Hello,

We build folding arms for a large camera-drone manufacturer, which reopens our price every year. For its next 250 g quadcopter we need a small brushless motor, 500,000 a year. We aim at 2.40 euros each, and will carry tooling where it lowers the piece price.

The motor runs from a two-cell pack (7.4 V nominal, 8.4 V full) through our six-step controller, which needs no sensor. We need 2,750 rpm/V, 3 A throughout a flight with the propeller turning, and 5 A for a few seconds. Thrust is 62 g in hover and 150 g at full throttle. Count a knock as 20 N from the side, at mid-height of the part that carries the propeller.

Without its leads the motor must stay within 21 mm across and 13 mm high, shaft end included. With them it may weigh 8.5 g.

The arm has three M1.6 screws on a 12 mm circle, entering up to 2.4 mm, round a 5 mm through hole. Two folding blades each turn on an M1.6 shoulder screw, 10 mm apart, entering up to 1.3 mm. Nothing may stand above the face they seat on. Our fixture needs two 1.2 mm holes in that face, 14.5 mm apart on the same line. Three 28 AWG leads, tinned, must reach 25 mm beyond the motor and stand a 10 N pull.

It flies in dry weather at 0 to 40 °C, from dusty ground, and must meet RoHS.

We assume a motor maker's usual shop and contacts: machining, moulding, casting, sheet and wire work, winding, heat treatment, plating, electronics assembly, and catalogue suppliers of magnets, bearings, gears, seals and fasteners.

Regards,
Purchasing, arm modules

---

## What 2,750 rpm/V and 13 mm ask for

The speed constant fixes the torque: 9.55 / 2,750 = 3.47 mN·m per ampere, so 10.4 mN·m at 3 A and 17.4 mN·m at 5 A. Without load the motor turns at 2,750 × 7.4 = 20,350 rpm, and at 23,100 rpm on a full pack of 8.4 V. The structure must carry 1.5 N of thrust away from the arm, 20 N from the side and 10 N on the leads.

## Which part turns

| Choice | Taken | Alternative | Why the alternative loses |
|---|---|---|---|
| Layout | magnets turning outside the coils | rotor inside the coils | at 21 mm across, its gap radius is about 5.5 mm against 7.6. The same gap force per area needs a core of 3 × (7.6/5.5)² = 5.7 mm. With two bearings beyond the rotor (5.0), a propeller carrier (1.2) and the shaft end (1.4), that makes 13.3 mm |
| Rotor | one drawn steel cup | turned aluminium bell with a steel ring | two pieces, a joint and machine time, against the 2.40 euro aim |
| Base | die casting | milled from bar | every motor pays for the milling; a die is shared by 500,000 a year |
| Phases | delta | star | 24/√3 = 14 turns of thicker wire, and a fourth joint for the neutral |
| Ends | open | closed against dust | the propeller's air could not reach the coils |

The cup also carries the blades, so torque never passes through the shaft. The magnets press outward on the wall as they spin, which relieves their glue.

## Radius and height budget

From the axis outward: core to 7.5 mm, air gap 0.2, magnets 0.73, glue 0.02, steel wall 0.65. That gives 18.2 mm across.

Measured from the propeller face, the coils begin at 2.26 mm, the core lies from 3.1 to 6.1, and the coils end at 7.1. The base plate lies from 8.6 to 10.4. Blade screws entering 1.3 mm stay 0.96 mm from the coils; arm screws entering 2.4 mm stay 0.9 mm from the coils and about 0.7 mm from the wires that link them. The shaft stands 1.4 mm into the arm's hole, with a clip about 4 mm across that clears the hole by more than 0.3 mm all round.

## Flux, turns and heat

Twelve teeth face fourteen magnets. Each phase has four coils of 24 turns in series. A tooth must carry 3.47 mV·s / (4 × 24 × 7) = 5.2 µWb. Over a 1.0 × 3.0 mm stem that is 1.7 T, and winding and commutation factors bring it to about 1.85 T. I would like 1.8 T, but a wider stem takes room from the wire.

The flux alternates at up to 23,100/60 × 7 = 2.7 kHz, so the core is fifteen 0.2 mm sheets. They are of the 0.2 mm grade NO20, because M270-35A is a 0.35 mm grade, in which eddy currents would lose about (0.35/0.2)² = 3 times as much.

A phase has about 1.08 m of 0.2 mm wire, or 0.59 Ω. Between two leads of the delta that gives 0.39 Ω, and 3 A makes 3² × 0.39 = 3.5 W cold. At 125 °C, the limit of the heat-shrink sleeves, copper raises this to about 4.9 W. From 40 °C air the motor may then have (125 − 40)/4.9 = 17 K/W for the copper's heat alone; the core's own loss takes some of that. I estimate 9 to 12 K/W in the propeller's air, still to be tested. Four windows in the cup's floor, about 85 mm² together, let that air through.

## Holding the rotor

Two MR52ZZ bearings sit in the base, one of them within the core's bore, 4.5 mm between centres. Each rests on one side of a step in the base, so thrust either way ends on metal and not on adhesive.

The 20 N knock acts 1.3 mm outside the far bearing's centre. That bearing takes 20 × 5.8/4.5 = 26 N. The shaft sees 26 N·mm, or 34 MPa at 1.99 mm diameter, which is low for hardened steel.

The shaft is pressed into a collar drawn from the cup, which grips it over 2.4 mm. Even 20 MPa of grip at 0.1 friction holds 20 × 0.1 × π × 2 × 2.4 = 30 N, against 1.5 N of thrust. A flange stops the press stroke and bears on the far inner ring. At the arm's end an E-clip and a washer hold the rotor in. The washer's thickness is picked for 0.08 mm of end play.

## Pieces and processes

| Piece | Material | Process | What it asks of the shape |
|---|---|---|---|
| Rotor cup | steel DC01, 0.8 mm | drawn, ironed, pierced, tapped, nickel plated | round edges; collars gathered from the sheet |
| Shaft | stainless steel 420 | flange cold headed; turned, hardened, ground | one flange on plain wire |
| Base | aluminium A380 | die cast, faced, tapped, seats turned | 1.5° draft, 0.25 mm on the face |
| Lamination, 15 | electrical steel NO20, 0.2 mm | progressive die | one flat outline |
| Coil, 6 + 6 | enamelled copper | wound on the tooth | slot openings that pass the wire |
| Thrust washer | spring steel | stamped, blackened | flat ring |
| Core insulation | epoxy powder, 0.15 mm | fused on | rounded edges; bore and pole faces bare |

The stator seat and both bearing seats are turned in one chucking, because the air gap is only 0.2 mm. Bought parts are the N52H magnets, bearings, DIN 6799 size 1.5 clip, heat-shrink sleeves, adhesive, leads and lead-free solder, which RoHS asks for.

## Leads that may be pulled

The leads leave over a straight side of the base, between two screw lobes. Each is soldered to two winding tails and sleeved. An epoxy bead pots the joints against the base and sets in a waist behind each one, so a pull doesn't reach the 0.2 mm wire. If one lead takes all 10 N, its joint bears on about 0.59 mm² at the waist: 17 MPa. The bead's bond to the plate's side is roughly 9 mm², so about 1.1 MPa. An outer sleeve binds all three leads, more than 1.5 mm clear of the turning rim.

## Assembly and service

1. Bond the sheets, fuse on the epoxy and wind the coils.
2. Glue the wound core on the base's tube, against its shoulder; a key sets its angle.
3. Solder and sleeve the leads, pot them, and shrink the outer sleeve over the wet bead.
4. Fit the bearings with retaining compound.
5. Press the shaft into the cup, glue in the magnets and balance the rotor.
6. Guide the rotor in against the magnets' pull, then fit washer and clip.

With the clip off, the rotor draws out. The compound is of medium strength, to let a worn bearing be pushed out. The first must be drawn with a puller through its 2 mm bore, as the other bearing blocks a punch. For the second, a punch through the 4.4 mm step reaches only the inner ring and shields, so both need a trial, and the step perhaps notches.

## Check against the brief

| Target | Verdict |
|---|---|
| 2,750 rpm/V | to be tested; I estimate about 3% less, or 0.97 × 2,750 = 2,670, inside the ±5% that motor makers usually allow; the brief gives no tolerance, so the buyer must say whether this will do. If not, 23 turns a coil give 24/23 = 1.04 times the speed, for about 4% less torque per ampere; the model still has 24 turns a coil |
| 3 A in flight, 5 A for seconds, 40 °C air | to be tested; 5 A makes 5² × 0.39 = 9.8 W cold, and how long a hot motor bears that has to be worked out first |
| 7.4 to 8.4 V, six-step, no sensor | met by the three-phase winding; starting to be tested |
| 62 g and 150 g thrust | load path met for thrust, with 30 N of grip against 1.5 N; the blades' centrifugal pull is open; thrust to be tested with the blades |
| 20 N side knock | shaft met at 34 MPa, as hardened 420 yields above 1,000 MPa; bearings and cup to be tested |
| 21 mm across, 13 mm high | met: 18.2 mm over the cup, 18.9 mm with the lead sleeves, and 11.8 mm high |
| 8.5 g | met by estimate: 7 g, at most 7.6 g with leads |
| Arm, blade and fixture holes; flush face | holes met; flush face not assured: the shaft's end is drawn level with it, which leaves nothing for tolerances, so its 2.8 mm from flange to end must be shortened |
| Leads 25 mm | met: about 32 mm free |
| 10 N on the leads | to be tested |
| Dust | bearings shielded, motor open; to be tested |
| RoHS | lead-free solder; supplier declarations to collect |
| 500,000 a year | the processes are tooled for it, but machine times aren't worked out yet; the cup's draws need a try-out |
| 2.40 euros | not costed; the cast base, one-piece cup and stamped sheets serve it |

I see four weak spots. The teeth run slightly saturated. Under its keyway the base's tube is only 0.35 mm thick round the far bearing, and 0.2 mm at its chamfered lip. The blade screws hold in about 0.95 mm of thread, so they need threadlocker; whether screws and thread bear the blades' centrifugal pull must be worked out before release, from the blade mass and centre of gravity that we have to ask of the buyer. A blow along the axis on one side of the rim may start to bend the cup's floor at about 25 N, an estimate still to be tested.

design.py (build123d, millimetres) builds the pieces and their assembly, and ends with product, the parts list, where each made piece names the folder of its shop programs. Its other words: bodies: what moves as one, the first standing still; joins: how the copies of a body hold; joints: a tree, each at 0 in the pose drawn; flexible: thin and springy; cables: drawn only; order: each copy with the way it comes from, and how far; show: about six seconds of the product at work; stands: false if it is held, hung or bolted down; mounted: what a wall, door or bench holds; part_of: the larger machine; in_place: wound, tied or threaded where it sits; yearly: how many are made in a year; spec: the ratings, loads, sizes and flows of such a product; drives: what moves each axis; tools: tool points with their payload.

FILE: design.py
"""Brushless outrunner motor 2750 rpm/V: 12 teeth, 14 poles."""
from math import cos, radians, sin, tan

from build123d import *


def polar(r, angle):
    return (r * cos(radians(angle)), r * sin(radians(angle)))


# Rotor cup; z = 0 is the propeller face
CUP_D, CUP_H = 18.2, 6.4
CUP_WALL = 0.65  # ironed to this behind the magnets, where it carries their flux from pole to pole
CUP_T = 0.8  # the sheet, which the floor and the wall up to the magnets' ledge keep
CUP_EDGE_R, CUP_CORNER_R = 0.9, 0.2
RIM_CHAMFER, RIM_LEAD_IN = 0.1, 0.25  # outside; inside, where it leads the magnets in
RIB_H, RIB_LEAD_IN, POCKET_PLAY = 1, 0.25, 0.06  # the ironing punch leaves a rib on the ledge between each two magnets
COLLAR_BORE, COLLAR_D, COLLAR_H = 2, 3.2, 2.8  # drawn collar that grips the shaft
COLLAR_MOUTH_R, COLLAR_ROOT_R, COLLAR_CHAMFER = 0.3, 0.4, 0.1
WINDOW_OUT_R, WINDOW_CORNER_R, WINDOW_ROLL = 7.6, 0.9, 0.2  # four cooling windows
WIDE_SPOKE, NARROW_SPOKE = 4.8, 2.2
SCREW_D, SCREW_PITCH, TAP_DRILL_D = 1.6, 0.35, 1.25  # ISO metric M1.6; the airframe's screws may enter 2.4 and the propeller's 1.3, both with threadlocker
PROP_HOLE_SPAN, PROP_SINK_D = 10, 2.1  # each hole takes the shoulder screw of one folding blade, which seats on the face
PROP_COLLAR_D, PROP_COLLAR_H, PROP_ROOT_R = 2.2, 1.2, 0.1  # extruded collars for the threads, as high as the metal of hole and mouth gives
PIN_HOLE_D, PIN_HOLE_SPAN, PIN_HOLE_ROLL = 1.2, 14.5, 0.1  # hold the cup while the propeller is screwed on
PROP_HOLES = [(side * PROP_HOLE_SPAN / 2, 0) for side in (1, -1)]
PIN_HOLES = [(side * PIN_HOLE_SPAN / 2, 0) for side in (1, -1)]

# Stator core
STATOR_D, TEETH = 15, 12
SHEET_T, SHEETS = 0.2, 15  # bonded sheets
STACK_H = SHEETS * SHEET_T
STACK_Z = 3.1
STACK_MID = STACK_Z + STACK_H / 2
YOKE_D, STEM_W = 7.9, 1.0
SHOE_W, SHOE_T, SHOE_CORNER_R, SLOT_CORNER_R = 2.7, 0.45, 0.1, 0.25
COAT, COAT_EDGE_R = 0.15, 0.12  # thickness of the green coat
GLUE_LINE = 0.02  # behind the magnets and round the stator seat

# Magnets
POLES, AIR_GAP = 14, 0.2
MAGNET_W, MAGNET_CORNER_R = 2.9, 0.15
MAGNET_L = 3.4
MAGNET_IN_R, MAGNET_OUT_R = STATOR_D / 2 + AIR_GAP, CUP_D / 2 - CUP_WALL - GLUE_LINE
LEDGE_Z = STACK_MID - MAGNET_L / 2  # the magnets stand on it

# Coils: 24 turns in three layers, wound outward from the tooth's root, inward and outward again
WIRE_D, WIRE_PITCH, WIRE_BEND_R = 0.2, 0.22, 0.3
LAYER_TURNS = (11, 8, 5)
COIL_IN_X = 4.3
COIL_HALF_W, COIL_HALF_H = STEM_W / 2 + COAT + WIRE_PITCH / 2, STACK_H / 2 + COAT + WIRE_PITCH / 2
BOW, BOW_R = 0.2, 0.5  # the turns bow off the tooth on the base's side
FLAT_BOW = 0.04  # on the cup's side they are pressed flat to a gauge, 0.9 and more past the propeller screws' tips
COIL_END_Z = 1.4  # where a coil's wire runs on to the next
FIRST_TOOTH, TOOTH_ANGLE = 120, 360 / TEETH

# Wire between the coils. It is laid round a collar of the winder's arbor, which leaves 0.4 of room to the hub.
# A way point is (place in teeth, radius, height over the stack's middle)
LANE_R, ROOT_R, BYPASS_R, LANE_BEND_R = 4.2, 4.4, 4.9, 2
LINK_Z, CROSSOVER_FALL = COIL_HALF_H + BOW + len(LAYER_TURNS) * WIRE_PITCH, 0.15  # the crossover falls so far at each tooth, and passes under the next phase's
END_LANE_Z, START_LANE_Z = LINK_Z + WIRE_PITCH, LINK_Z + 2 * WIRE_PITCH
CROSSOVER = [(1 + k, LANE_R, LINK_Z - k * CROSSOVER_FALL) for k in range(5)]
PHASE_COILS = [(0, 1, []), (1, -1, []), (6, -1, CROSSOVER), (7, 1, [(6.5, ROOT_R, LINK_Z)])]  # tooth, hand and the way there; three phases give A a b B C c a A B b c C
PHASES = {  # first tooth; then for its start and its end: lead, side in the joint, and way round the hub
    "A": (0, (1, -1, [(-0.5, BYPASS_R, END_LANE_Z)]), (2, -1, [(k, LANE_R, END_LANE_Z) for k in (7, 8, 9, 10)])),
    "B": (8, (2, 1, [(k, LANE_R, START_LANE_Z) for k in (10, 9)]), (0, 1, [(k, LANE_R, END_LANE_Z) for k in (3, 2, 1, 0)])),
    "C": (4, (0, -1, [(k, LANE_R, START_LANE_Z) for k in (0, 1, 2, 3, 4)]), (1, 1, [(11, BYPASS_R, END_LANE_Z)]))}
CLOCKWISE, ANTICLOCKWISE = ([first + tooth for first, _, _ in PHASES.values() for tooth, hand, _ in PHASE_COILS if hand == way] for way in (1, -1))

# Bearings MR52ZZ, washer and E-clip DIN 6799 size 1.5
BEARING_BORE, BEARING_D, BEARING_W = 2, 5, 2.5
INNER_RING_D, OUTER_RING_BORE, SHIELD_SET_BACK, SHIELD_GAP, RING_CHAMFER = 2.8, 4.4, 0.12, 0.05, 0.08
BALL_D, BALL_CIRCLE_D, RACE_PLAY = 0.8, 3.3, 0.02
WASHER_BORE, WASHER_D, WASHER_T = 2.1, 3.6, 0.2  # bears on the inner ring alone
CLIP_D, CLIP_T, CLIP_GAP, CLIP_RELIEF_D = 4, 0.4, 1.28, 2.7
CLIP_TIP_R = 0.25
CLIP_RELIEF_ARC, CLIP_MOUTH_ANGLE = (20, 85), 20  # degrees from the back; flare of the mouth

# Base
FACE_Z = 10.4  # mounting face
PLATE_T, PLATE_SIDE = 1.8, 3.65
FACE_STOCK, PLATE_EDGE_R = 0.25, 0.7  # the plate is cast with a round edge, and then faced
LOBES, LOBE_D, LOBE_BLEND_R = 3, 3.3, 2
MOUNT_PCD, MOUNT_SINK_D, FIRST_LOBE = 12, 2, -90
MOUNT_HOLES = [polar(MOUNT_PCD / 2, FIRST_LOBE + k * 360 / LOBES) for k in range(LOBES)]
HUB_D, HUB_CHAMFER, DRAFT = 7.1, 0.1, 1.5
SEAT_D = 6.4  # stator seat
KEYWAY_W, KEYWAY_R, KEYWAY_RUN_OUT = 1, 2.95, 0.3  # cast into the seat; width and floor at its closed end, past the shoulder
KEY_W, KEY_R, KEY_CORNER_R = 0.9, 3.06, 0.05  # in each sheet's bore; it clocks the stator to the leads
BEARING_SEAT_D, STEP_BORE = 5.02, 4.4  # MR52ZZ slides in with retaining compound, up to the step between the seats
LEAD_IN = 0.15
TUBE_END_Z = STACK_Z
SHOULDER_Z = STACK_Z + STACK_H
PLATE_Z = FACE_Z - PLATE_T
NEAR_BEARING_Z = FACE_Z - LEAD_IN - BEARING_W
FAR_BEARING_Z = TUBE_END_Z + LEAD_IN

# Shaft
SHAFT_L, SHAFT_CHAMFER = 11.8, 0.15
JOURNAL_D, SHAFT_SEAT_D = 1.99, 2.015  # slides in the bearings; pressed into the collar
SEAT_CHAMFER = 0.25
FLANGE_D, FLANGE_EDGE_R = INNER_RING_D, 0.1  # stops on the collar's end, and bears on the far inner ring
GROOVE_D, GROOVE_W = 1.5, 0.45  # DIN 6799 size 1.5, which wants 0.8 of shaft beyond the groove
END_PLAY = 0.08  # between flange and clip; the washer's thickness is picked to give it
GROOVE_Z = NEAR_BEARING_Z + BEARING_W + WASHER_T + END_PLAY + CLIP_T - GROOVE_W

# Lead exit, along +y of the base
LEAD_D, TINNED_TIP_D, LEAD_PITCH, LEAD_Z = 1.0, 0.6, 1.15, 9
LEAD_X = (-LEAD_PITCH, 0, LEAD_PITCH)
CORE_D = 0.4  # 28 AWG, stranded
TAIL_Y = 4.25  # the winding's tails climb beside the plate
JOINT_Y, JOINT_L, JOINT_END_R = 5, 1.6, 0.2  # solder joints
WAIST_D, WAIST_BORE, WAIST_L, WAIST_SLOPE = 0.8, 0.5, 0.4, 0.25  # each sleeve shrinks onto the bare core behind its joint
INSULATION_Y = JOINT_Y + JOINT_L + WAIST_L + WAIST_SLOPE
JOINT_SLEEVE_Y, JOINT_SLEEVE_L = 4.7, 5.1  # each sleeve runs past both ends of its joint
ANCHOR_SECTIONS = [(2.9, 7.6, 2.3), (4.4, 5.4, 2.3), (5.8, 4.7, 2.2)]  # y, width, height
SLEEVE_SECTIONS = [(5.8, 4.55, 2.0), (8, 4.0, 1.8), (9.4, 3.7, 1.5)]
SLEEVE_WALL = 0.2  # the bead fills the sleeve as far as its second section
TONGUE_SECTIONS = [(y, width - 2 * SLEEVE_WALL, height - 2 * SLEEVE_WALL) for y, width, height in SLEEVE_SECTIONS[:2]]
YELLOW, GREY_BLUE, RED = "#d9c52e", "#8496b4", "#e0453c"
LEAD_ROUTES = {  # from the sleeve to the end of the insulation, and on to the tinned tip
    YELLOW: [(-3.5, 13, 9.3), (-6, 16, 10), (-10, 22, 11), (-13.8, 26.7, 12), (-16.7, 31.8, 13), (-17.9, 35.5, 13.8), (-18.2, 36.7, 14.6)],
    GREY_BLUE: [(-2.5, 13.3, 9), (-4.9, 16.8, 9.5), (-9.7, 23.5, 10.3), (-13.4, 28.3, 11.4), (-16.4, 33.6, 12.6), (-17.3, 37, 13.8), (-17.3, 38.5, 14.6)],
    RED: [(-1.4, 13.4, 9.4), (-3, 17, 10), (-4.3, 19.8, 10.6), (-8.2, 26.5, 12.3), (-11.3, 31.7, 14), (-12.4, 36.6, 15.6), (-12.1, 38.2, 16.1)]}

BASE_TURN, ROTOR_TURN, CLIP_TURN = 5, 42, -68


def drawn_shell(height, bore_d):
    """The cup as the press forms it: floor, ironed wall with the magnets' ledge and ribs, and the collars for shaft and propeller screws."""
    r, bore = CUP_D / 2, bore_d / 2
    with BuildPart() as rib:
        with BuildSketch(Plane.XY.offset(LEDGE_Z)):
            Circle(r - CUP_WALL / 2)
            Circle(r - CUP_T, mode=Mode.SUBTRACT)
            with PolarLocations(0, POLES):
                Rectangle(r, MAGNET_W + POCKET_PLAY, align=(Align.MIN, Align.CENTER), mode=Mode.SUBTRACT)
        extrude(amount=RIB_H)
        chamfer(rib.edges().filter_by(GeomType.LINE).group_by(Axis.Z)[-1], RIB_LEAD_IN)
    with BuildPart() as shell:
        with BuildSketch(Plane.XZ) as wall:
            Polygon((bore, 0), (r, 0), (r, height), (r - CUP_WALL, height), (r - CUP_WALL, LEDGE_Z), (r - CUP_T, LEDGE_Z), (r - CUP_T, CUP_T),
                    (COLLAR_D / 2, CUP_T), (COLLAR_D / 2, COLLAR_H), (bore, COLLAR_H), align=None)
            for corner, radius in (((r, 0), CUP_EDGE_R), ((r - CUP_T, CUP_T), CUP_CORNER_R), ((bore, 0), COLLAR_MOUTH_R), ((COLLAR_D / 2, CUP_T), COLLAR_ROOT_R)):
                fillet(wall.vertices().sort_by_distance(corner)[0], radius)
        revolve(axis=Axis.Z)
        add(rib.part)
        with Locations(*PROP_HOLES):
            Cylinder(PROP_COLLAR_D / 2, PROP_COLLAR_H, align=(Align.CENTER, Align.CENTER, Align.MIN))
        fillet(shell.edges(Select.LAST).filter_by(GeomType.CIRCLE).group_by(Axis.Z)[0], PROP_ROOT_R)
    return shell.part


def cup_windows():
    with BuildSketch() as windows:
        Circle(WINDOW_OUT_R)
        Rectangle(CUP_D, WIDE_SPOKE, mode=Mode.SUBTRACT)
        Rectangle(NARROW_SPOKE, CUP_D, mode=Mode.SUBTRACT)
        fillet(windows.vertices(), WINDOW_CORNER_R)
    return windows.sketch


def make_rotor_cup():
    with BuildPart() as cup:
        add(drawn_shell(CUP_H, COLLAR_BORE))
        chamfer(cup.edges().group_by(Axis.Z)[-1].sort_by(SortBy.RADIUS)[0], RIM_LEAD_IN)
        chamfer(cup.edges().group_by(Axis.Z)[-1].sort_by(SortBy.RADIUS)[-1], RIM_CHAMFER)
        chamfer(cup.edges().filter_by(GeomType.CIRCLE).sort_by_distance((0, 0, COLLAR_H))[0], COLLAR_CHAMFER)
        extrude(cup_windows(), amount=CUP_T, mode=Mode.SUBTRACT)
        fillet(cup.edges(Select.LAST).group_by(Axis.Z)[0], WINDOW_ROLL)
        with Locations(-Plane.XY), Locations(*PROP_HOLES):
            CounterSinkHole(SCREW_D / 2, PROP_SINK_D / 2, counter_sink_angle=90)
        with Locations(*PIN_HOLES):
            Hole(PIN_HOLE_D / 2)
        fillet(cup.edges(Select.LAST).group_by(Axis.Z)[0], PIN_HOLE_ROLL)
    return cup.part


def make_shaft():
    with BuildPart() as shaft:
        with BuildSketch(Plane.XZ) as half:
            seat, flange, journal = SHAFT_SEAT_D / 2, FLANGE_D / 2, JOURNAL_D / 2
            Polygon((0, 0), (seat, 0), (seat, COLLAR_H), (flange, COLLAR_H), (flange, FAR_BEARING_Z), (journal, FAR_BEARING_Z), (journal, SHAFT_L), (0, SHAFT_L), align=None)
            fillet(half.vertices().group_by(Axis.X)[-1], FLANGE_EDGE_R)
            chamfer(half.vertices().sort_by_distance((seat, 0))[0], SEAT_CHAMFER)
            chamfer(half.vertices().sort_by_distance((journal, SHAFT_L))[0], SHAFT_CHAMFER)
            with Locations((GROOVE_D / 2, GROOVE_Z)):
                Rectangle(GROOVE_D, GROOVE_W, align=Align.MIN, mode=Mode.SUBTRACT)
        revolve(axis=Axis.Z)
    return shaft.part


def make_magnet():
    with BuildPart() as magnet:
        with BuildSketch() as arc:
            Circle(MAGNET_OUT_R)
            Circle(MAGNET_IN_R, mode=Mode.SUBTRACT)
            Rectangle(CUP_D, MAGNET_W, align=(Align.MIN, Align.CENTER), mode=Mode.INTERSECT)
            fillet(arc.vertices(), MAGNET_CORNER_R)
        extrude(amount=MAGNET_L / 2, both=True)
    return magnet.part


def cast_body(hub_end_z):
    """The three-lobed plate and its hub, both drafted from the plate's underside."""
    with BuildPart() as body:
        with BuildSketch(Plane.XY.offset(PLATE_Z)) as outline:
            RegularPolygon(PLATE_SIDE, LOBES, major_radius=False, rotation=FIRST_LOBE)
            with Locations(*MOUNT_HOLES):
                Circle(LOBE_D / 2)
            fillet([v for v in outline.vertices() if Vector(v).length < MOUNT_PCD / 2], LOBE_BLEND_R)
        extrude(amount=PLATE_T + FACE_STOCK)
        draft(body.faces().filter_by(Plane.XY, reverse=True), Plane.XY.offset(PLATE_Z), DRAFT)
        fillet(body.edges().group_by(Axis.Z)[-1], PLATE_EDGE_R)
        with BuildSketch(Plane.XY.offset(PLATE_Z)):
            Circle(HUB_D / 2)
        extrude(amount=hub_end_z - PLATE_Z, taper=DRAFT)
    return body.part


def keyway():
    with BuildPart() as slot:
        with BuildSketch(Plane.XY.offset(SHOULDER_Z + KEYWAY_RUN_OUT)):
            with Locations((0, KEYWAY_R)):
                Rectangle(KEYWAY_W, HUB_D, align=(Align.CENTER, Align.MIN))
        extrude(amount=-SHOULDER_Z, taper=-DRAFT)
    return slot.part


def make_base():
    with BuildPart() as base:
        add(cast_body(SHOULDER_Z))
        split(bisect_by=Plane.XY.offset(FACE_Z), keep=Keep.BOTTOM)
        chamfer(base.edges().group_by(Axis.Z)[0], HUB_CHAMFER)
        with BuildSketch(Plane.XY.offset(SHOULDER_Z)):
            Circle(SEAT_D / 2)
        extrude(amount=TUBE_END_Z - SHOULDER_Z)
        chamfer(base.edges().group_by(Axis.Z)[0], LEAD_IN)
        add(keyway(), mode=Mode.SUBTRACT)
        with BuildSketch(Plane.XZ):
            seat, step, far_z = BEARING_SEAT_D / 2, STEP_BORE / 2, FAR_BEARING_Z + BEARING_W
            Polygon((0, TUBE_END_Z), (seat + LEAD_IN, TUBE_END_Z), (seat, TUBE_END_Z + LEAD_IN), (seat, far_z), (step, far_z), (step, NEAR_BEARING_Z),
                    (seat, NEAR_BEARING_Z), (seat, FACE_Z - LEAD_IN), (seat + LEAD_IN, FACE_Z), (0, FACE_Z), align=None)
        revolve(axis=Axis.Z, mode=Mode.SUBTRACT)
        with Locations((0, 0, FACE_Z)), Locations(*MOUNT_HOLES):
            CounterSinkHole(SCREW_D / 2, MOUNT_SINK_D / 2, counter_sink_angle=90)
    return base.part


def core_outline(coat=0.0):
    """Yoke, stems and shoes without the bore; a coat widens them on every slot face, and stops short of the pole faces."""
    with BuildSketch() as shoe:
        Circle(STATOR_D / 2 - coat / 5)
        Circle(STATOR_D / 2 - SHOE_T - coat, mode=Mode.SUBTRACT)
        Rectangle(STATOR_D, SHOE_W + 2 * coat, align=(Align.MAX, Align.CENTER), mode=Mode.INTERSECT)
        fillet(shoe.vertices(), SHOE_CORNER_R + coat)
    with BuildSketch() as core:
        Circle(YOKE_D / 2 + coat)
        with PolarLocations(0, TEETH):
            add(shoe.sketch)
            Rectangle((STATOR_D - SHOE_T) / 2, STEM_W + 2 * coat, align=(Align.MAX, Align.CENTER))
        flanks = core.edges().filter_by(GeomType.LINE).sort_by(SortBy.LENGTH)[-2 * TEETH:]
        fillet(flanks.vertices(), SLOT_CORNER_R - coat)
    return core.sketch


def core_bore():
    with BuildSketch() as bore:
        Circle(SEAT_D / 2 + GLUE_LINE)
        with Locations((0, KEY_R)):
            Rectangle(KEY_W, SEAT_D, align=(Align.CENTER, Align.MIN), mode=Mode.SUBTRACT)
        fillet([v for v in bore.vertices() if v.Y > 0], KEY_CORNER_R)
    return bore.sketch


def make_lamination():
    with BuildPart() as lamination:
        extrude(core_outline(), amount=SHEET_T)
        extrude(core_bore(), amount=SHEET_T, mode=Mode.SUBTRACT)
    return lamination.part


def make_core_insulation():
    """Epoxy fused on the stack; the pole faces, the bore and the seat of the hub stay bare."""
    with BuildPart() as coat:
        extrude(core_outline(COAT), amount=STACK_H / 2 + COAT, both=True)
        ends = coat.edges().group_by(Axis.Z)
        fillet(ends[0] + ends[-1], COAT_EDGE_R)
        extrude(core_outline(), amount=STACK_H / 2, both=True, mode=Mode.SUBTRACT)
        Cylinder(HUB_D / 2, 2 * STACK_H, mode=Mode.SUBTRACT)
    return coat.part


def coil_bends():
    """The wire's quarter bends round a tooth that points along +x: start, middle, end and radius. The first and the last lie on the cup's side."""
    layers = [layer for layer, turns in enumerate(LAYER_TURNS) for _ in range(4 * turns)]
    x, bends = COIL_IN_X, []
    for k, (before, layer) in enumerate(zip(layers[1:], layers[2:])):
        side, end = ((1, -1), (-1, -1), (-1, 1), (1, 1))[k % 4]
        bow, inner_r = (BOW, BOW_R) if end > 0 else (FLAT_BOW, WIRE_BEND_R)
        radius, advance = inner_r + layer * WIRE_PITCH, WIRE_PITCH / 4 * (-1 if before % 2 else 1)
        y, z = side * (COIL_HALF_W + before * WIRE_PITCH - radius), end * (COIL_HALF_H + bow - inner_r)
        bends.append((*[(x + advance * t, y + radius * cos(radians(90 * (k + t))), z - radius * sin(radians(90 * (k + t)))) for t in (0, 0.5, 1)], radius))
        x += advance
    return bends


def coil_ends():
    bends = coil_bends()
    return [(x, y, COIL_END_Z) for x, y, _ in (bends[0][0], bends[-1][2])]


def make_clockwise_coil():
    bends, (first, last) = coil_bends(), coil_ends()
    with BuildLine() as wire:
        here = first
        for start, middle, end, _ in bends:
            Line(here, start)
            ThreePointArc(start, middle, end)
            here = end
        Line(here, last)
    with BuildPart() as coil:
        with BuildSketch(Plane(first)):
            Circle(WIRE_D / 2)
        sweep(path=wire.wire())
    return coil.part


def make_anticlockwise_coil():
    with BuildPart() as coil:
        add(make_clockwise_coil())
        mirror(about=Plane.XZ, mode=Mode.REPLACE)
    return coil.part


def make_bearing_inner_ring():
    with BuildPart() as ring:
        with BuildSketch():
            Circle(INNER_RING_D / 2)
            Circle(BEARING_BORE / 2, mode=Mode.SUBTRACT)
        extrude(amount=BEARING_W)
        chamfer(ring.edges().filter_by(GeomType.CIRCLE).group_by(SortBy.RADIUS)[0], RING_CHAMFER)
        with Locations((0, 0, BEARING_W / 2)):
            Torus(BALL_CIRCLE_D / 2, BALL_D / 2 + RACE_PLAY, mode=Mode.SUBTRACT)
    return ring.part


def make_bearing_outer_ring():
    # The outer ring, the two shields and the balls between them are one solid
    with BuildPart() as ring:
        with BuildSketch():
            Circle(BEARING_D / 2)
            Circle(OUTER_RING_BORE / 2, mode=Mode.SUBTRACT)
        extrude(amount=BEARING_W)
        chamfer(ring.edges().filter_by(GeomType.CIRCLE).group_by(SortBy.RADIUS)[-1], RING_CHAMFER)
        with BuildSketch(Plane.XY.offset(SHIELD_SET_BACK)):
            Circle(OUTER_RING_BORE / 2)
            Circle(INNER_RING_D / 2 + SHIELD_GAP, mode=Mode.SUBTRACT)
        extrude(amount=BEARING_W - 2 * SHIELD_SET_BACK)
        with Locations((0, 0, BEARING_W / 2)):
            Torus(BALL_CIRCLE_D / 2, BALL_D / 2)
    return ring.part


def make_thrust_washer():
    with BuildPart() as washer:
        with BuildSketch():
            Circle(WASHER_D / 2)
            Circle(WASHER_BORE / 2, mode=Mode.SUBTRACT)
        extrude(amount=WASHER_T)
    return washer.part


def make_e_clip():
    """Its mouth opens toward +x."""
    with BuildSketch() as relief:
        Polygon((0, 0), *[polar(CLIP_D, 180 - angle) for angle in reversed(CLIP_RELIEF_ARC)], align=None)
        Circle(CLIP_RELIEF_D / 2, mode=Mode.INTERSECT)
        mirror(about=Plane.XZ)
    with BuildPart() as clip:
        with BuildSketch() as outline:
            Circle(CLIP_D / 2)
            add(relief.sketch, mode=Mode.SUBTRACT)
            Circle(GROOVE_D / 2, mode=Mode.SUBTRACT)
            throat_x = (GROOVE_D**2 - CLIP_GAP**2) ** 0.5 / 2
            flare_x, flare_y = polar(CLIP_D, CLIP_MOUTH_ANGLE)
            Polygon((throat_x, -CLIP_GAP / 2), (throat_x + flare_x, -CLIP_GAP / 2 - flare_y), (throat_x + flare_x, CLIP_GAP / 2 + flare_y), (throat_x, CLIP_GAP / 2), align=None, mode=Mode.SUBTRACT)
            fillet(outline.vertices().group_by(Axis.X)[-1], CLIP_TIP_R)
        extrude(amount=CLIP_T)
    return clip.part


def across_leads(y):
    return Plane((0, y, 0), x_dir=(1, 0, 0), z_dir=(0, 1, 0))


def make_solder_joint():
    """Two tails of the winding, wrapped round a lead's core and soldered."""
    with BuildPart() as joint:
        with BuildSketch(across_leads(JOINT_Y)):
            Circle(LEAD_D / 2)
        extrude(amount=JOINT_L)
        chamfer(joint.edges().sort_by(Axis.Y)[-1], WAIST_SLOPE)
        fillet(joint.edges().sort_by(Axis.Y)[0], JOINT_END_R)
    return joint.part


def waisted_body(d, waist_d):
    """A round body along a lead, drawn in between the joint and the insulation."""
    joint_end, end = JOINT_Y + JOINT_L, JOINT_SLEEVE_Y + JOINT_SLEEVE_L
    with BuildPart() as body:
        with BuildSketch():
            Polygon((0, JOINT_SLEEVE_Y), (d / 2, JOINT_SLEEVE_Y), (d / 2, joint_end - WAIST_SLOPE), (waist_d / 2, joint_end), (waist_d / 2, joint_end + WAIST_L),
                    (d / 2, INSULATION_Y), (d / 2, end), (0, end), align=None)
        revolve(axis=Axis.Y)
    return body.part


def make_joint_sleeve():
    with BuildPart() as sleeve:
        add(waisted_body(LEAD_PITCH, WAIST_D))  # its wall is as thin as where the outer sleeve squeezes it
        add(waisted_body(LEAD_D, WAIST_BORE), mode=Mode.SUBTRACT)
    return sleeve.part


def flattened_body(sections):
    with BuildPart() as body:
        for y, width, height in sections:
            with BuildSketch(across_leads(y)):
                RectangleRounded(width, height, 0.45 * height)
        loft()
    return body.part


def make_lead_sleeve():
    with BuildPart() as sleeve:
        add(flattened_body(SLEEVE_SECTIONS))
        add(flattened_body(TONGUE_SECTIONS), mode=Mode.SUBTRACT)
        with BuildSketch(across_leads(0)):
            SlotCenterToCenter(2 * LEAD_PITCH, LEAD_PITCH)
        extrude(amount=CUP_D, mode=Mode.SUBTRACT)
    return sleeve.part


def bent_path(corners):
    """Straights, with an arc at each corner between them."""
    edges, here = [], corners[0][0]
    for (before, _), (corner, radius), (after, _) in zip(corners, corners[1:], corners[2:]):
        coming, going = (corner - before).normalized(), (after - corner).normalized()
        setback = radius * tan(radians(coming.get_angle(going)) / 2)
        start, end = corner - coming * setback, corner + going * setback
        edges += [Edge.make_line(here, start), Edge.make_tangent_arc(start, coming, end)]
        here = end
    return [*edges, Edge.make_line(here, corners[-1][0])]


def make_lead_anchor():
    """A solid bead on the base's side and hub. It pots tails, joints and lead ends, and sets in the sleeves' waists, so that no joint can pull through."""
    with BuildPart() as tails:
        with BuildSketch(across_leads(JOINT_Y)):
            SlotCenterToCenter(WIRE_PITCH, WIRE_PITCH)
        sweep(path=Wire(bent_path([(Vector(0, y, z), WIRE_BEND_R) for y, z in ((JOINT_Y, 0), (TAIL_Y, 0), (TAIL_Y, STACK_MID - LEAD_Z))])))
    leads = [(x, 0) for x in LEAD_X]
    with BuildPart() as anchor:
        add(flattened_body(ANCHOR_SECTIONS))
        add(flattened_body(TONGUE_SECTIONS))
        with Locations((0, 0, -LEAD_Z)):
            add(cast_body(SHOULDER_Z), mode=Mode.SUBTRACT)
        with Locations(*leads):
            add(waisted_body(LEAD_PITCH + GLUE_LINE, WAIST_D + GLUE_LINE), mode=Mode.SUBTRACT)
        with BuildSketch(across_leads(JOINT_SLEEVE_Y)), Locations(*leads):
            Circle(LEAD_D / 2)
        extrude(amount=JOINT_Y - JOINT_SLEEVE_Y)
        with Locations(*leads):
            add(tails.part, mode=Mode.SUBTRACT)
    return anchor.part


STATOR, ROTOR = Rot(0, 0, BASE_TURN), Rot(0, 0, ROTOR_TURN)


def way_point(place, point, direction):
    return ["stator", list((place * Pos(point)).position), list(Vector(direction).normalized().rotate(Axis.Z, place.orientation.Z))]


def in_sleeve(x, y):
    return way_point(STATOR, (x, y, LEAD_Z), (0, 1, 0))


def tooth_turn(tooth):
    return Rot(0, 0, FIRST_TOOTH + tooth * TOOTH_ANGLE)


def lane(route, first=0):
    return [((tooth_turn(first + tooth) * Pos(r, 0, z)).position, LANE_BEND_R if 0 < k < len(route) - 1 else WIRE_BEND_R) for k, (tooth, r, z) in enumerate(route)]


def out_of_coil(tooth, hand, end, z):
    """From the coil's start (0) or end (-1), up out of the slot."""
    x, y, _ = coil_ends()[end]
    return [((tooth_turn(tooth) * Pos(x, hand * y, height)).position, WIRE_BEND_R) for height in (COIL_END_Z, z)]


def out_of_joint(lead, side, z):
    """From a solder joint, down beside the plate."""
    x, top = LEAD_X[lead] + side * WIRE_PITCH / 2, LEAD_Z - STACK_MID
    return [(Vector(x, y, height), WIRE_BEND_R) for y, height in ((JOINT_Y, top), (TAIL_Y, top), (TAIL_Y, z))]


def winding_wires():
    """Each phase is one length from joint to joint, over two pairs of opposite teeth. Its end shares a lead with another's start: delta."""
    wires = []
    for first, (start_lead, start_side, start_route), (end_lead, end_side, end_route) in PHASES.values():
        wire = out_of_joint(start_lead, start_side, start_route[0][2]) + lane(start_route)
        for tooth, hand, route in PHASE_COILS:
            wire += lane(route, first)
            wires.append(wire + out_of_coil(first + tooth, hand, 0, wire[-1][0].Z)[::-1])
            wire = out_of_coil(first + tooth, hand, -1, LINK_Z)
        wires.append(wire + lane(end_route) + out_of_joint(end_lead, end_side, end_route[-1][2])[::-1])
    place = STATOR * Pos(0, 0, STACK_MID)
    return [{"d": WIRE_D, "finish": "copper", "through": [way_point(place, straight @ t, straight % t) for straight in bent_path(wire)[::2] for t in (0, 1)]} for wire in wires]


def lead_wires():
    cables = []
    for x, (colour, route) in zip(LEAD_X, LEAD_ROUTES.items()):
        mouth = in_sleeve(x, JOINT_SLEEVE_Y + JOINT_SLEEVE_L)
        points = [Vector(p) for p in (mouth[1], *route)]
        free = [way_point(Location(), point, after - before) for before, point, after in zip(points, points[1:], points[2:] + points[-1:])]
        cables.append({"d": CORE_D, "finish": "tin", "through": [in_sleeve(x, JOINT_Y + JOINT_L), in_sleeve(x, INSULATION_Y)]})
        cables.append({"d": LEAD_D, "finish": f"{colour} plastic", "through": [in_sleeve(x, INSULATION_Y), mouth, *free[:-1]]})
        cables.append({"d": TINNED_TIP_D, "finish": "tin", "through": free[-2:]})
    return cables


if __name__ == "__main__":
    lamination, magnet, clockwise_coil, anticlockwise_coil = make_lamination(), make_magnet(), make_clockwise_coil(), make_anticlockwise_coil()
    outer_ring, inner_ring = make_bearing_outer_ring(), make_bearing_inner_ring()
    solder_joint, joint_sleeve = make_solder_joint(), make_joint_sleeve()
    assembly = Compound(children=[
        STATOR * make_base(),  # Base-1
        *[STATOR * Pos(0, 0, STACK_Z + k * SHEET_T) * lamination for k in range(SHEETS)],  # Lamination
        STATOR * Pos(0, 0, STACK_MID) * make_core_insulation(),  # Core insulation-1
        *[STATOR * Pos(0, 0, STACK_MID) * tooth_turn(k) * clockwise_coil for k in CLOCKWISE],  # Clockwise coil
        *[STATOR * Pos(0, 0, STACK_MID) * tooth_turn(k) * anticlockwise_coil for k in ANTICLOCKWISE],  # Anticlockwise coil
        *[STATOR * Pos(x, 0, LEAD_Z) * solder_joint for x in LEAD_X],  # Solder joint
        *[STATOR * Pos(x, 0, LEAD_Z) * joint_sleeve for x in LEAD_X],  # Joint sleeve
        STATOR * Pos(0, 0, LEAD_Z) * make_lead_sleeve(),  # Lead sleeve-1
        STATOR * Pos(0, 0, LEAD_Z) * make_lead_anchor(),  # Lead anchor-1
        *[Pos(0, 0, z) * outer_ring for z in (FAR_BEARING_Z, NEAR_BEARING_Z)],  # Bearing outer ring
        *[Pos(0, 0, z) * inner_ring for z in (FAR_BEARING_Z, NEAR_BEARING_Z)],  # Bearing inner ring
        ROTOR * make_rotor_cup(),  # Rotor cup-1
        Location() * make_shaft(),  # Shaft-1
        *[ROTOR * Pos(0, 0, STACK_MID) * Rot(0, 0, k * 360 / POLES) * magnet for k in range(POLES)],  # Magnet
        Pos(0, 0, NEAR_BEARING_Z + BEARING_W) * make_thrust_washer(),  # Thrust washer-1
        Pos(0, 0, GROOVE_Z) * Rot(0, 0, CLIP_TURN) * make_e_clip(),  # E-clip-1
    ])


def copies(name, count):
    return [f"{name}-{k + 1}" for k in range(count)]


KV, VOLTS, RATED_AMPS, PEAK_AMPS = 2750, 7.4, 3, 5
TORQUE_PER_AMP, FULL_THRUST, KNOCK, LEAD_PULL = 9.55 / KV, 1.5, 20, 10  # N m; N; N, the rotor at 500 g; N
SHEET_COPIES, MAGNET_COPIES = copies("Lamination", SHEETS), copies("Magnet", POLES)
COIL_COPIES = copies("Clockwise coil", len(CLOCKWISE)) + copies("Anticlockwise coil", len(ANTICLOCKWISE))
JOINT_COPIES, JOINT_SLEEVE_COPIES = copies("Solder joint", 3), copies("Joint sleeve", 3)
BEARING = "ball bearing MR52ZZ P5, 2 x 5 x 2.5"
UP, DOWN, ALONG_LEADS = [0, 0, 1], [0, 0, -1], [*polar(1, 90 + BASE_TURN), 0]

product = {
    "name": "Brushless outrunner drone motor 2750 KV",
    "yearly": 500000,
    "part_of": "quadcopter",
    "stands": False,
    "mounted": ["Base-1"],
    "pieces": {
        "Base": {"folder": "base", "material": "aluminium A380", "finish": "aluminium"},
        "Lamination": {"folder": "lamination", "material": "electrical steel NO20", "finish": "steel"},
        "Core insulation": {"bought": "epoxy resin, insulating powder coat 0.15 thick", "material": "epoxy resin", "finish": "#3d5229 plastic", "grams": 0.1},  # the powder is bought, and the maker fuses it on
        # Soft wire, bought with its enamel of class 180. The flyer winds each phase in one length on the coated core; each coil is a piece here
        "Clockwise coil": {"folder": "clockwise_coil", "material": "copper", "finish": "copper", "flexible": True},
        "Anticlockwise coil": {"folder": "anticlockwise_coil", "material": "copper", "finish": "copper", "flexible": True},
        "Solder joint": {"bought": "tin solder Sn99.3Cu0.7", "material": "tin", "finish": "tin", "grams": 0.008},  # the solder is bought, and the joint is made at assembly
        "Joint sleeve": {"bought": "heat-shrink sleeve 1.5, 3:1, 125 C", "material": "polyolefin", "finish": "black rubber", "grams": 0.003},
        "Lead sleeve": {"bought": "heat-shrink sleeve 4, adhesive lined, 125 C", "material": "polyolefin", "finish": "black rubber", "grams": 0.02},
        "Lead anchor": {"bought": "black epoxy adhesive, one bead", "material": "epoxy resin", "finish": "black plastic", "grams": 0.03},
        "Bearing outer ring": {"bought": BEARING, "material": "bearing steel 100Cr6", "finish": "steel", "grams": 0.14},
        "Bearing inner ring": {"bought": BEARING, "material": "bearing steel 100Cr6", "finish": "steel", "grams": 0.05},
        "Rotor cup": {"folder": "rotor_cup", "material": "steel DC01", "finish": "nickel"},
        "Shaft": {"folder": "shaft", "material": "stainless steel 420", "finish": "stainless steel"},
        "Magnet": {"bought": "arc magnet N52H, nickel plated, 2.9 x 3.4 x 0.73, magnetised radially", "material": "neodymium", "finish": "nickel", "grams": 0.054},  # north and south inward in turn
        "Thrust washer": {"folder": "thrust_washer", "material": "spring steel", "finish": "blackened steel"},
        "E-clip": {"bought": "DIN6799 1.5", "finish": "stainless steel"},
    },
    "bodies": {
        "stator": ["Base-1"],
        "rotor": ["Rotor cup-1", "Shaft-1", "E-clip-1", *MAGNET_COPIES, *copies("Bearing inner ring", 2), "Thrust washer-1"],
    },
    "joins": [
        *[[sheet, following, "glue"] for sheet, following in zip(SHEET_COPIES, SHEET_COPIES[1:])],
        *[[sheet, "Base-1", "glue"] for sheet in SHEET_COPIES],
        *[["Core insulation-1", sheet, "glue"] for sheet in SHEET_COPIES],  # fused on
        *[[sleeve, joint, "press"] for sleeve, joint in zip(JOINT_SLEEVE_COPIES, JOINT_COPIES)],  # shrunk on by heat
        *[["Lead sleeve-1", sleeve, "glue"] for sleeve in JOINT_SLEEVE_COPIES],  # by the outer sleeve's lining
        ["Lead sleeve-1", "Lead anchor-1", "glue"],
        *[["Lead anchor-1", joint, "glue"] for joint in JOINT_COPIES],
        ["Lead anchor-1", "Base-1", "glue"],
        *[[ring, "Base-1", "glue"] for ring in copies("Bearing outer ring", 2)],  # retaining compound of medium strength, so that a worn bearing pushes out
        ["Shaft-1", "Rotor cup-1", "press"],
        *[[magnet, "Rotor cup-1", "glue"] for magnet in MAGNET_COPIES],
        ["E-clip-1", "Shaft-1", "snap"],
    ],
    "joints": [{"name": "spin", "type": "hinge", "on": "stator", "moves": "rotor", "at": [0, 0, STACK_MID], "axis": UP}],
    "drives": [{"joint": "spin", "by": ["Lamination-8", "Magnet-1"], "rated": round(RATED_AMPS * TORQUE_PER_AMP, 4), "peak": round(PEAK_AMPS * TORQUE_PER_AMP, 4), "speed": KV * VOLTS * 6}],
    "tools": [{"on": "Rotor cup-1", "at": [0, 0, 0], "payload_kg": 0.062}],  # thrust in hover: a quarter of a 250 g drone
    # One supply: a two-cell pack, 7.4 V (8.4 V full), through the drone's six-step speed controller; 3 A rated, 5 A for seconds.
    # The yellow, grey-blue and red leads (28 AWG) carry its three outputs to the corners of the delta; 0.39 ohm lies between any two.
    # There is no sensor, brake or board: the controller reads the idle phase, limits the current and stops the motor.
    "cables": lead_wires() + winding_wires(),
    "order": [
        {"put": ["Base-1"]},
        {"group": "wound core", "steps": [
            {"put": SHEET_COPIES[:1]},
            *[{"put": [sheet], "from": UP, "travel": 5} for sheet in SHEET_COPIES[1:]],
            {"put": ["Core insulation-1"], "in_place": "poured"},  # sprayed as powder and cured
            *[{"put": [coil], "in_place": "wound"} for coil in COIL_COPIES]]},
        {"put": ["@wound core"], "from": DOWN, "travel": 10},
        *[{"put": [piece], "from": ALONG_LEADS, "travel": 6} for piece in JOINT_COPIES + JOINT_SLEEVE_COPIES],  # each lead is soldered to its two tails, and then sleeved
        {"put": ["Lead anchor-1"], "in_place": "poured"},
        {"put": ["Lead sleeve-1"], "from": ALONG_LEADS, "travel": 8},  # shrunk over the wet bead, which cures inside it
        {"put": ["Bearing outer ring-1", "Bearing inner ring-1"], "from": DOWN, "travel": 6},
        {"put": ["Bearing outer ring-2", "Bearing inner ring-2"], "from": UP, "travel": 6},
        {"group": "rotor", "steps": [  # balanced after the magnets have cured; the dabs of putty aren't drawn
            {"put": ["Rotor cup-1"]},
            {"put": ["Shaft-1"], "from": UP, "travel": 8},
            {"put": MAGNET_COPIES, "from": UP, "travel": 10}]},  # pushed from a magazine, between the ribs and down to the ledge
        {"put": ["@rotor"], "from": DOWN, "travel": 14},
        {"put": ["Thrust washer-1"], "from": UP, "travel": 4},
        {"put": ["E-clip-1"], "from": [*polar(1, CLIP_TURN + 180), 0], "travel": 12},
    ],
    "show": [{"move": {"spin": 180}, "seconds": 1.5}, {"move": {"spin": 1080}, "seconds": 2.5, "steady": True}, {"move": {"spin": 720}, "seconds": 2}],
    "spec": {
        "grams": 7,
        "size": [CUP_D, None, SHAFT_L], "volts": VOLTS, "watts": round(VOLTS * RATED_AMPS),
        "mates": [["Base-1", f"M{SCREW_D}"], ["Base-1", f"PCD {MOUNT_PCD}"], ["Rotor cup-1", f"M{SCREW_D}"]],
        "loads": [{"on": "Rotor cup-1", "newtons": FULL_THRUST, "way": DOWN, "at": [0, 0, 0]},
                  {"on": "Rotor cup-1", "newtons": KNOCK, "way": [-1, 0, 0], "at": [CUP_D / 2, 0, CUP_H / 2]},
                  {"on": "Lead anchor-1", "newtons": LEAD_PULL, "way": ALONG_LEADS, "at": in_sleeve(0, JOINT_Y + JOINT_L)[1]},
                  {"joint": "spin", "newton_metres": round(PEAK_AMPS * TORQUE_PER_AMP, 4)}],
    },
}
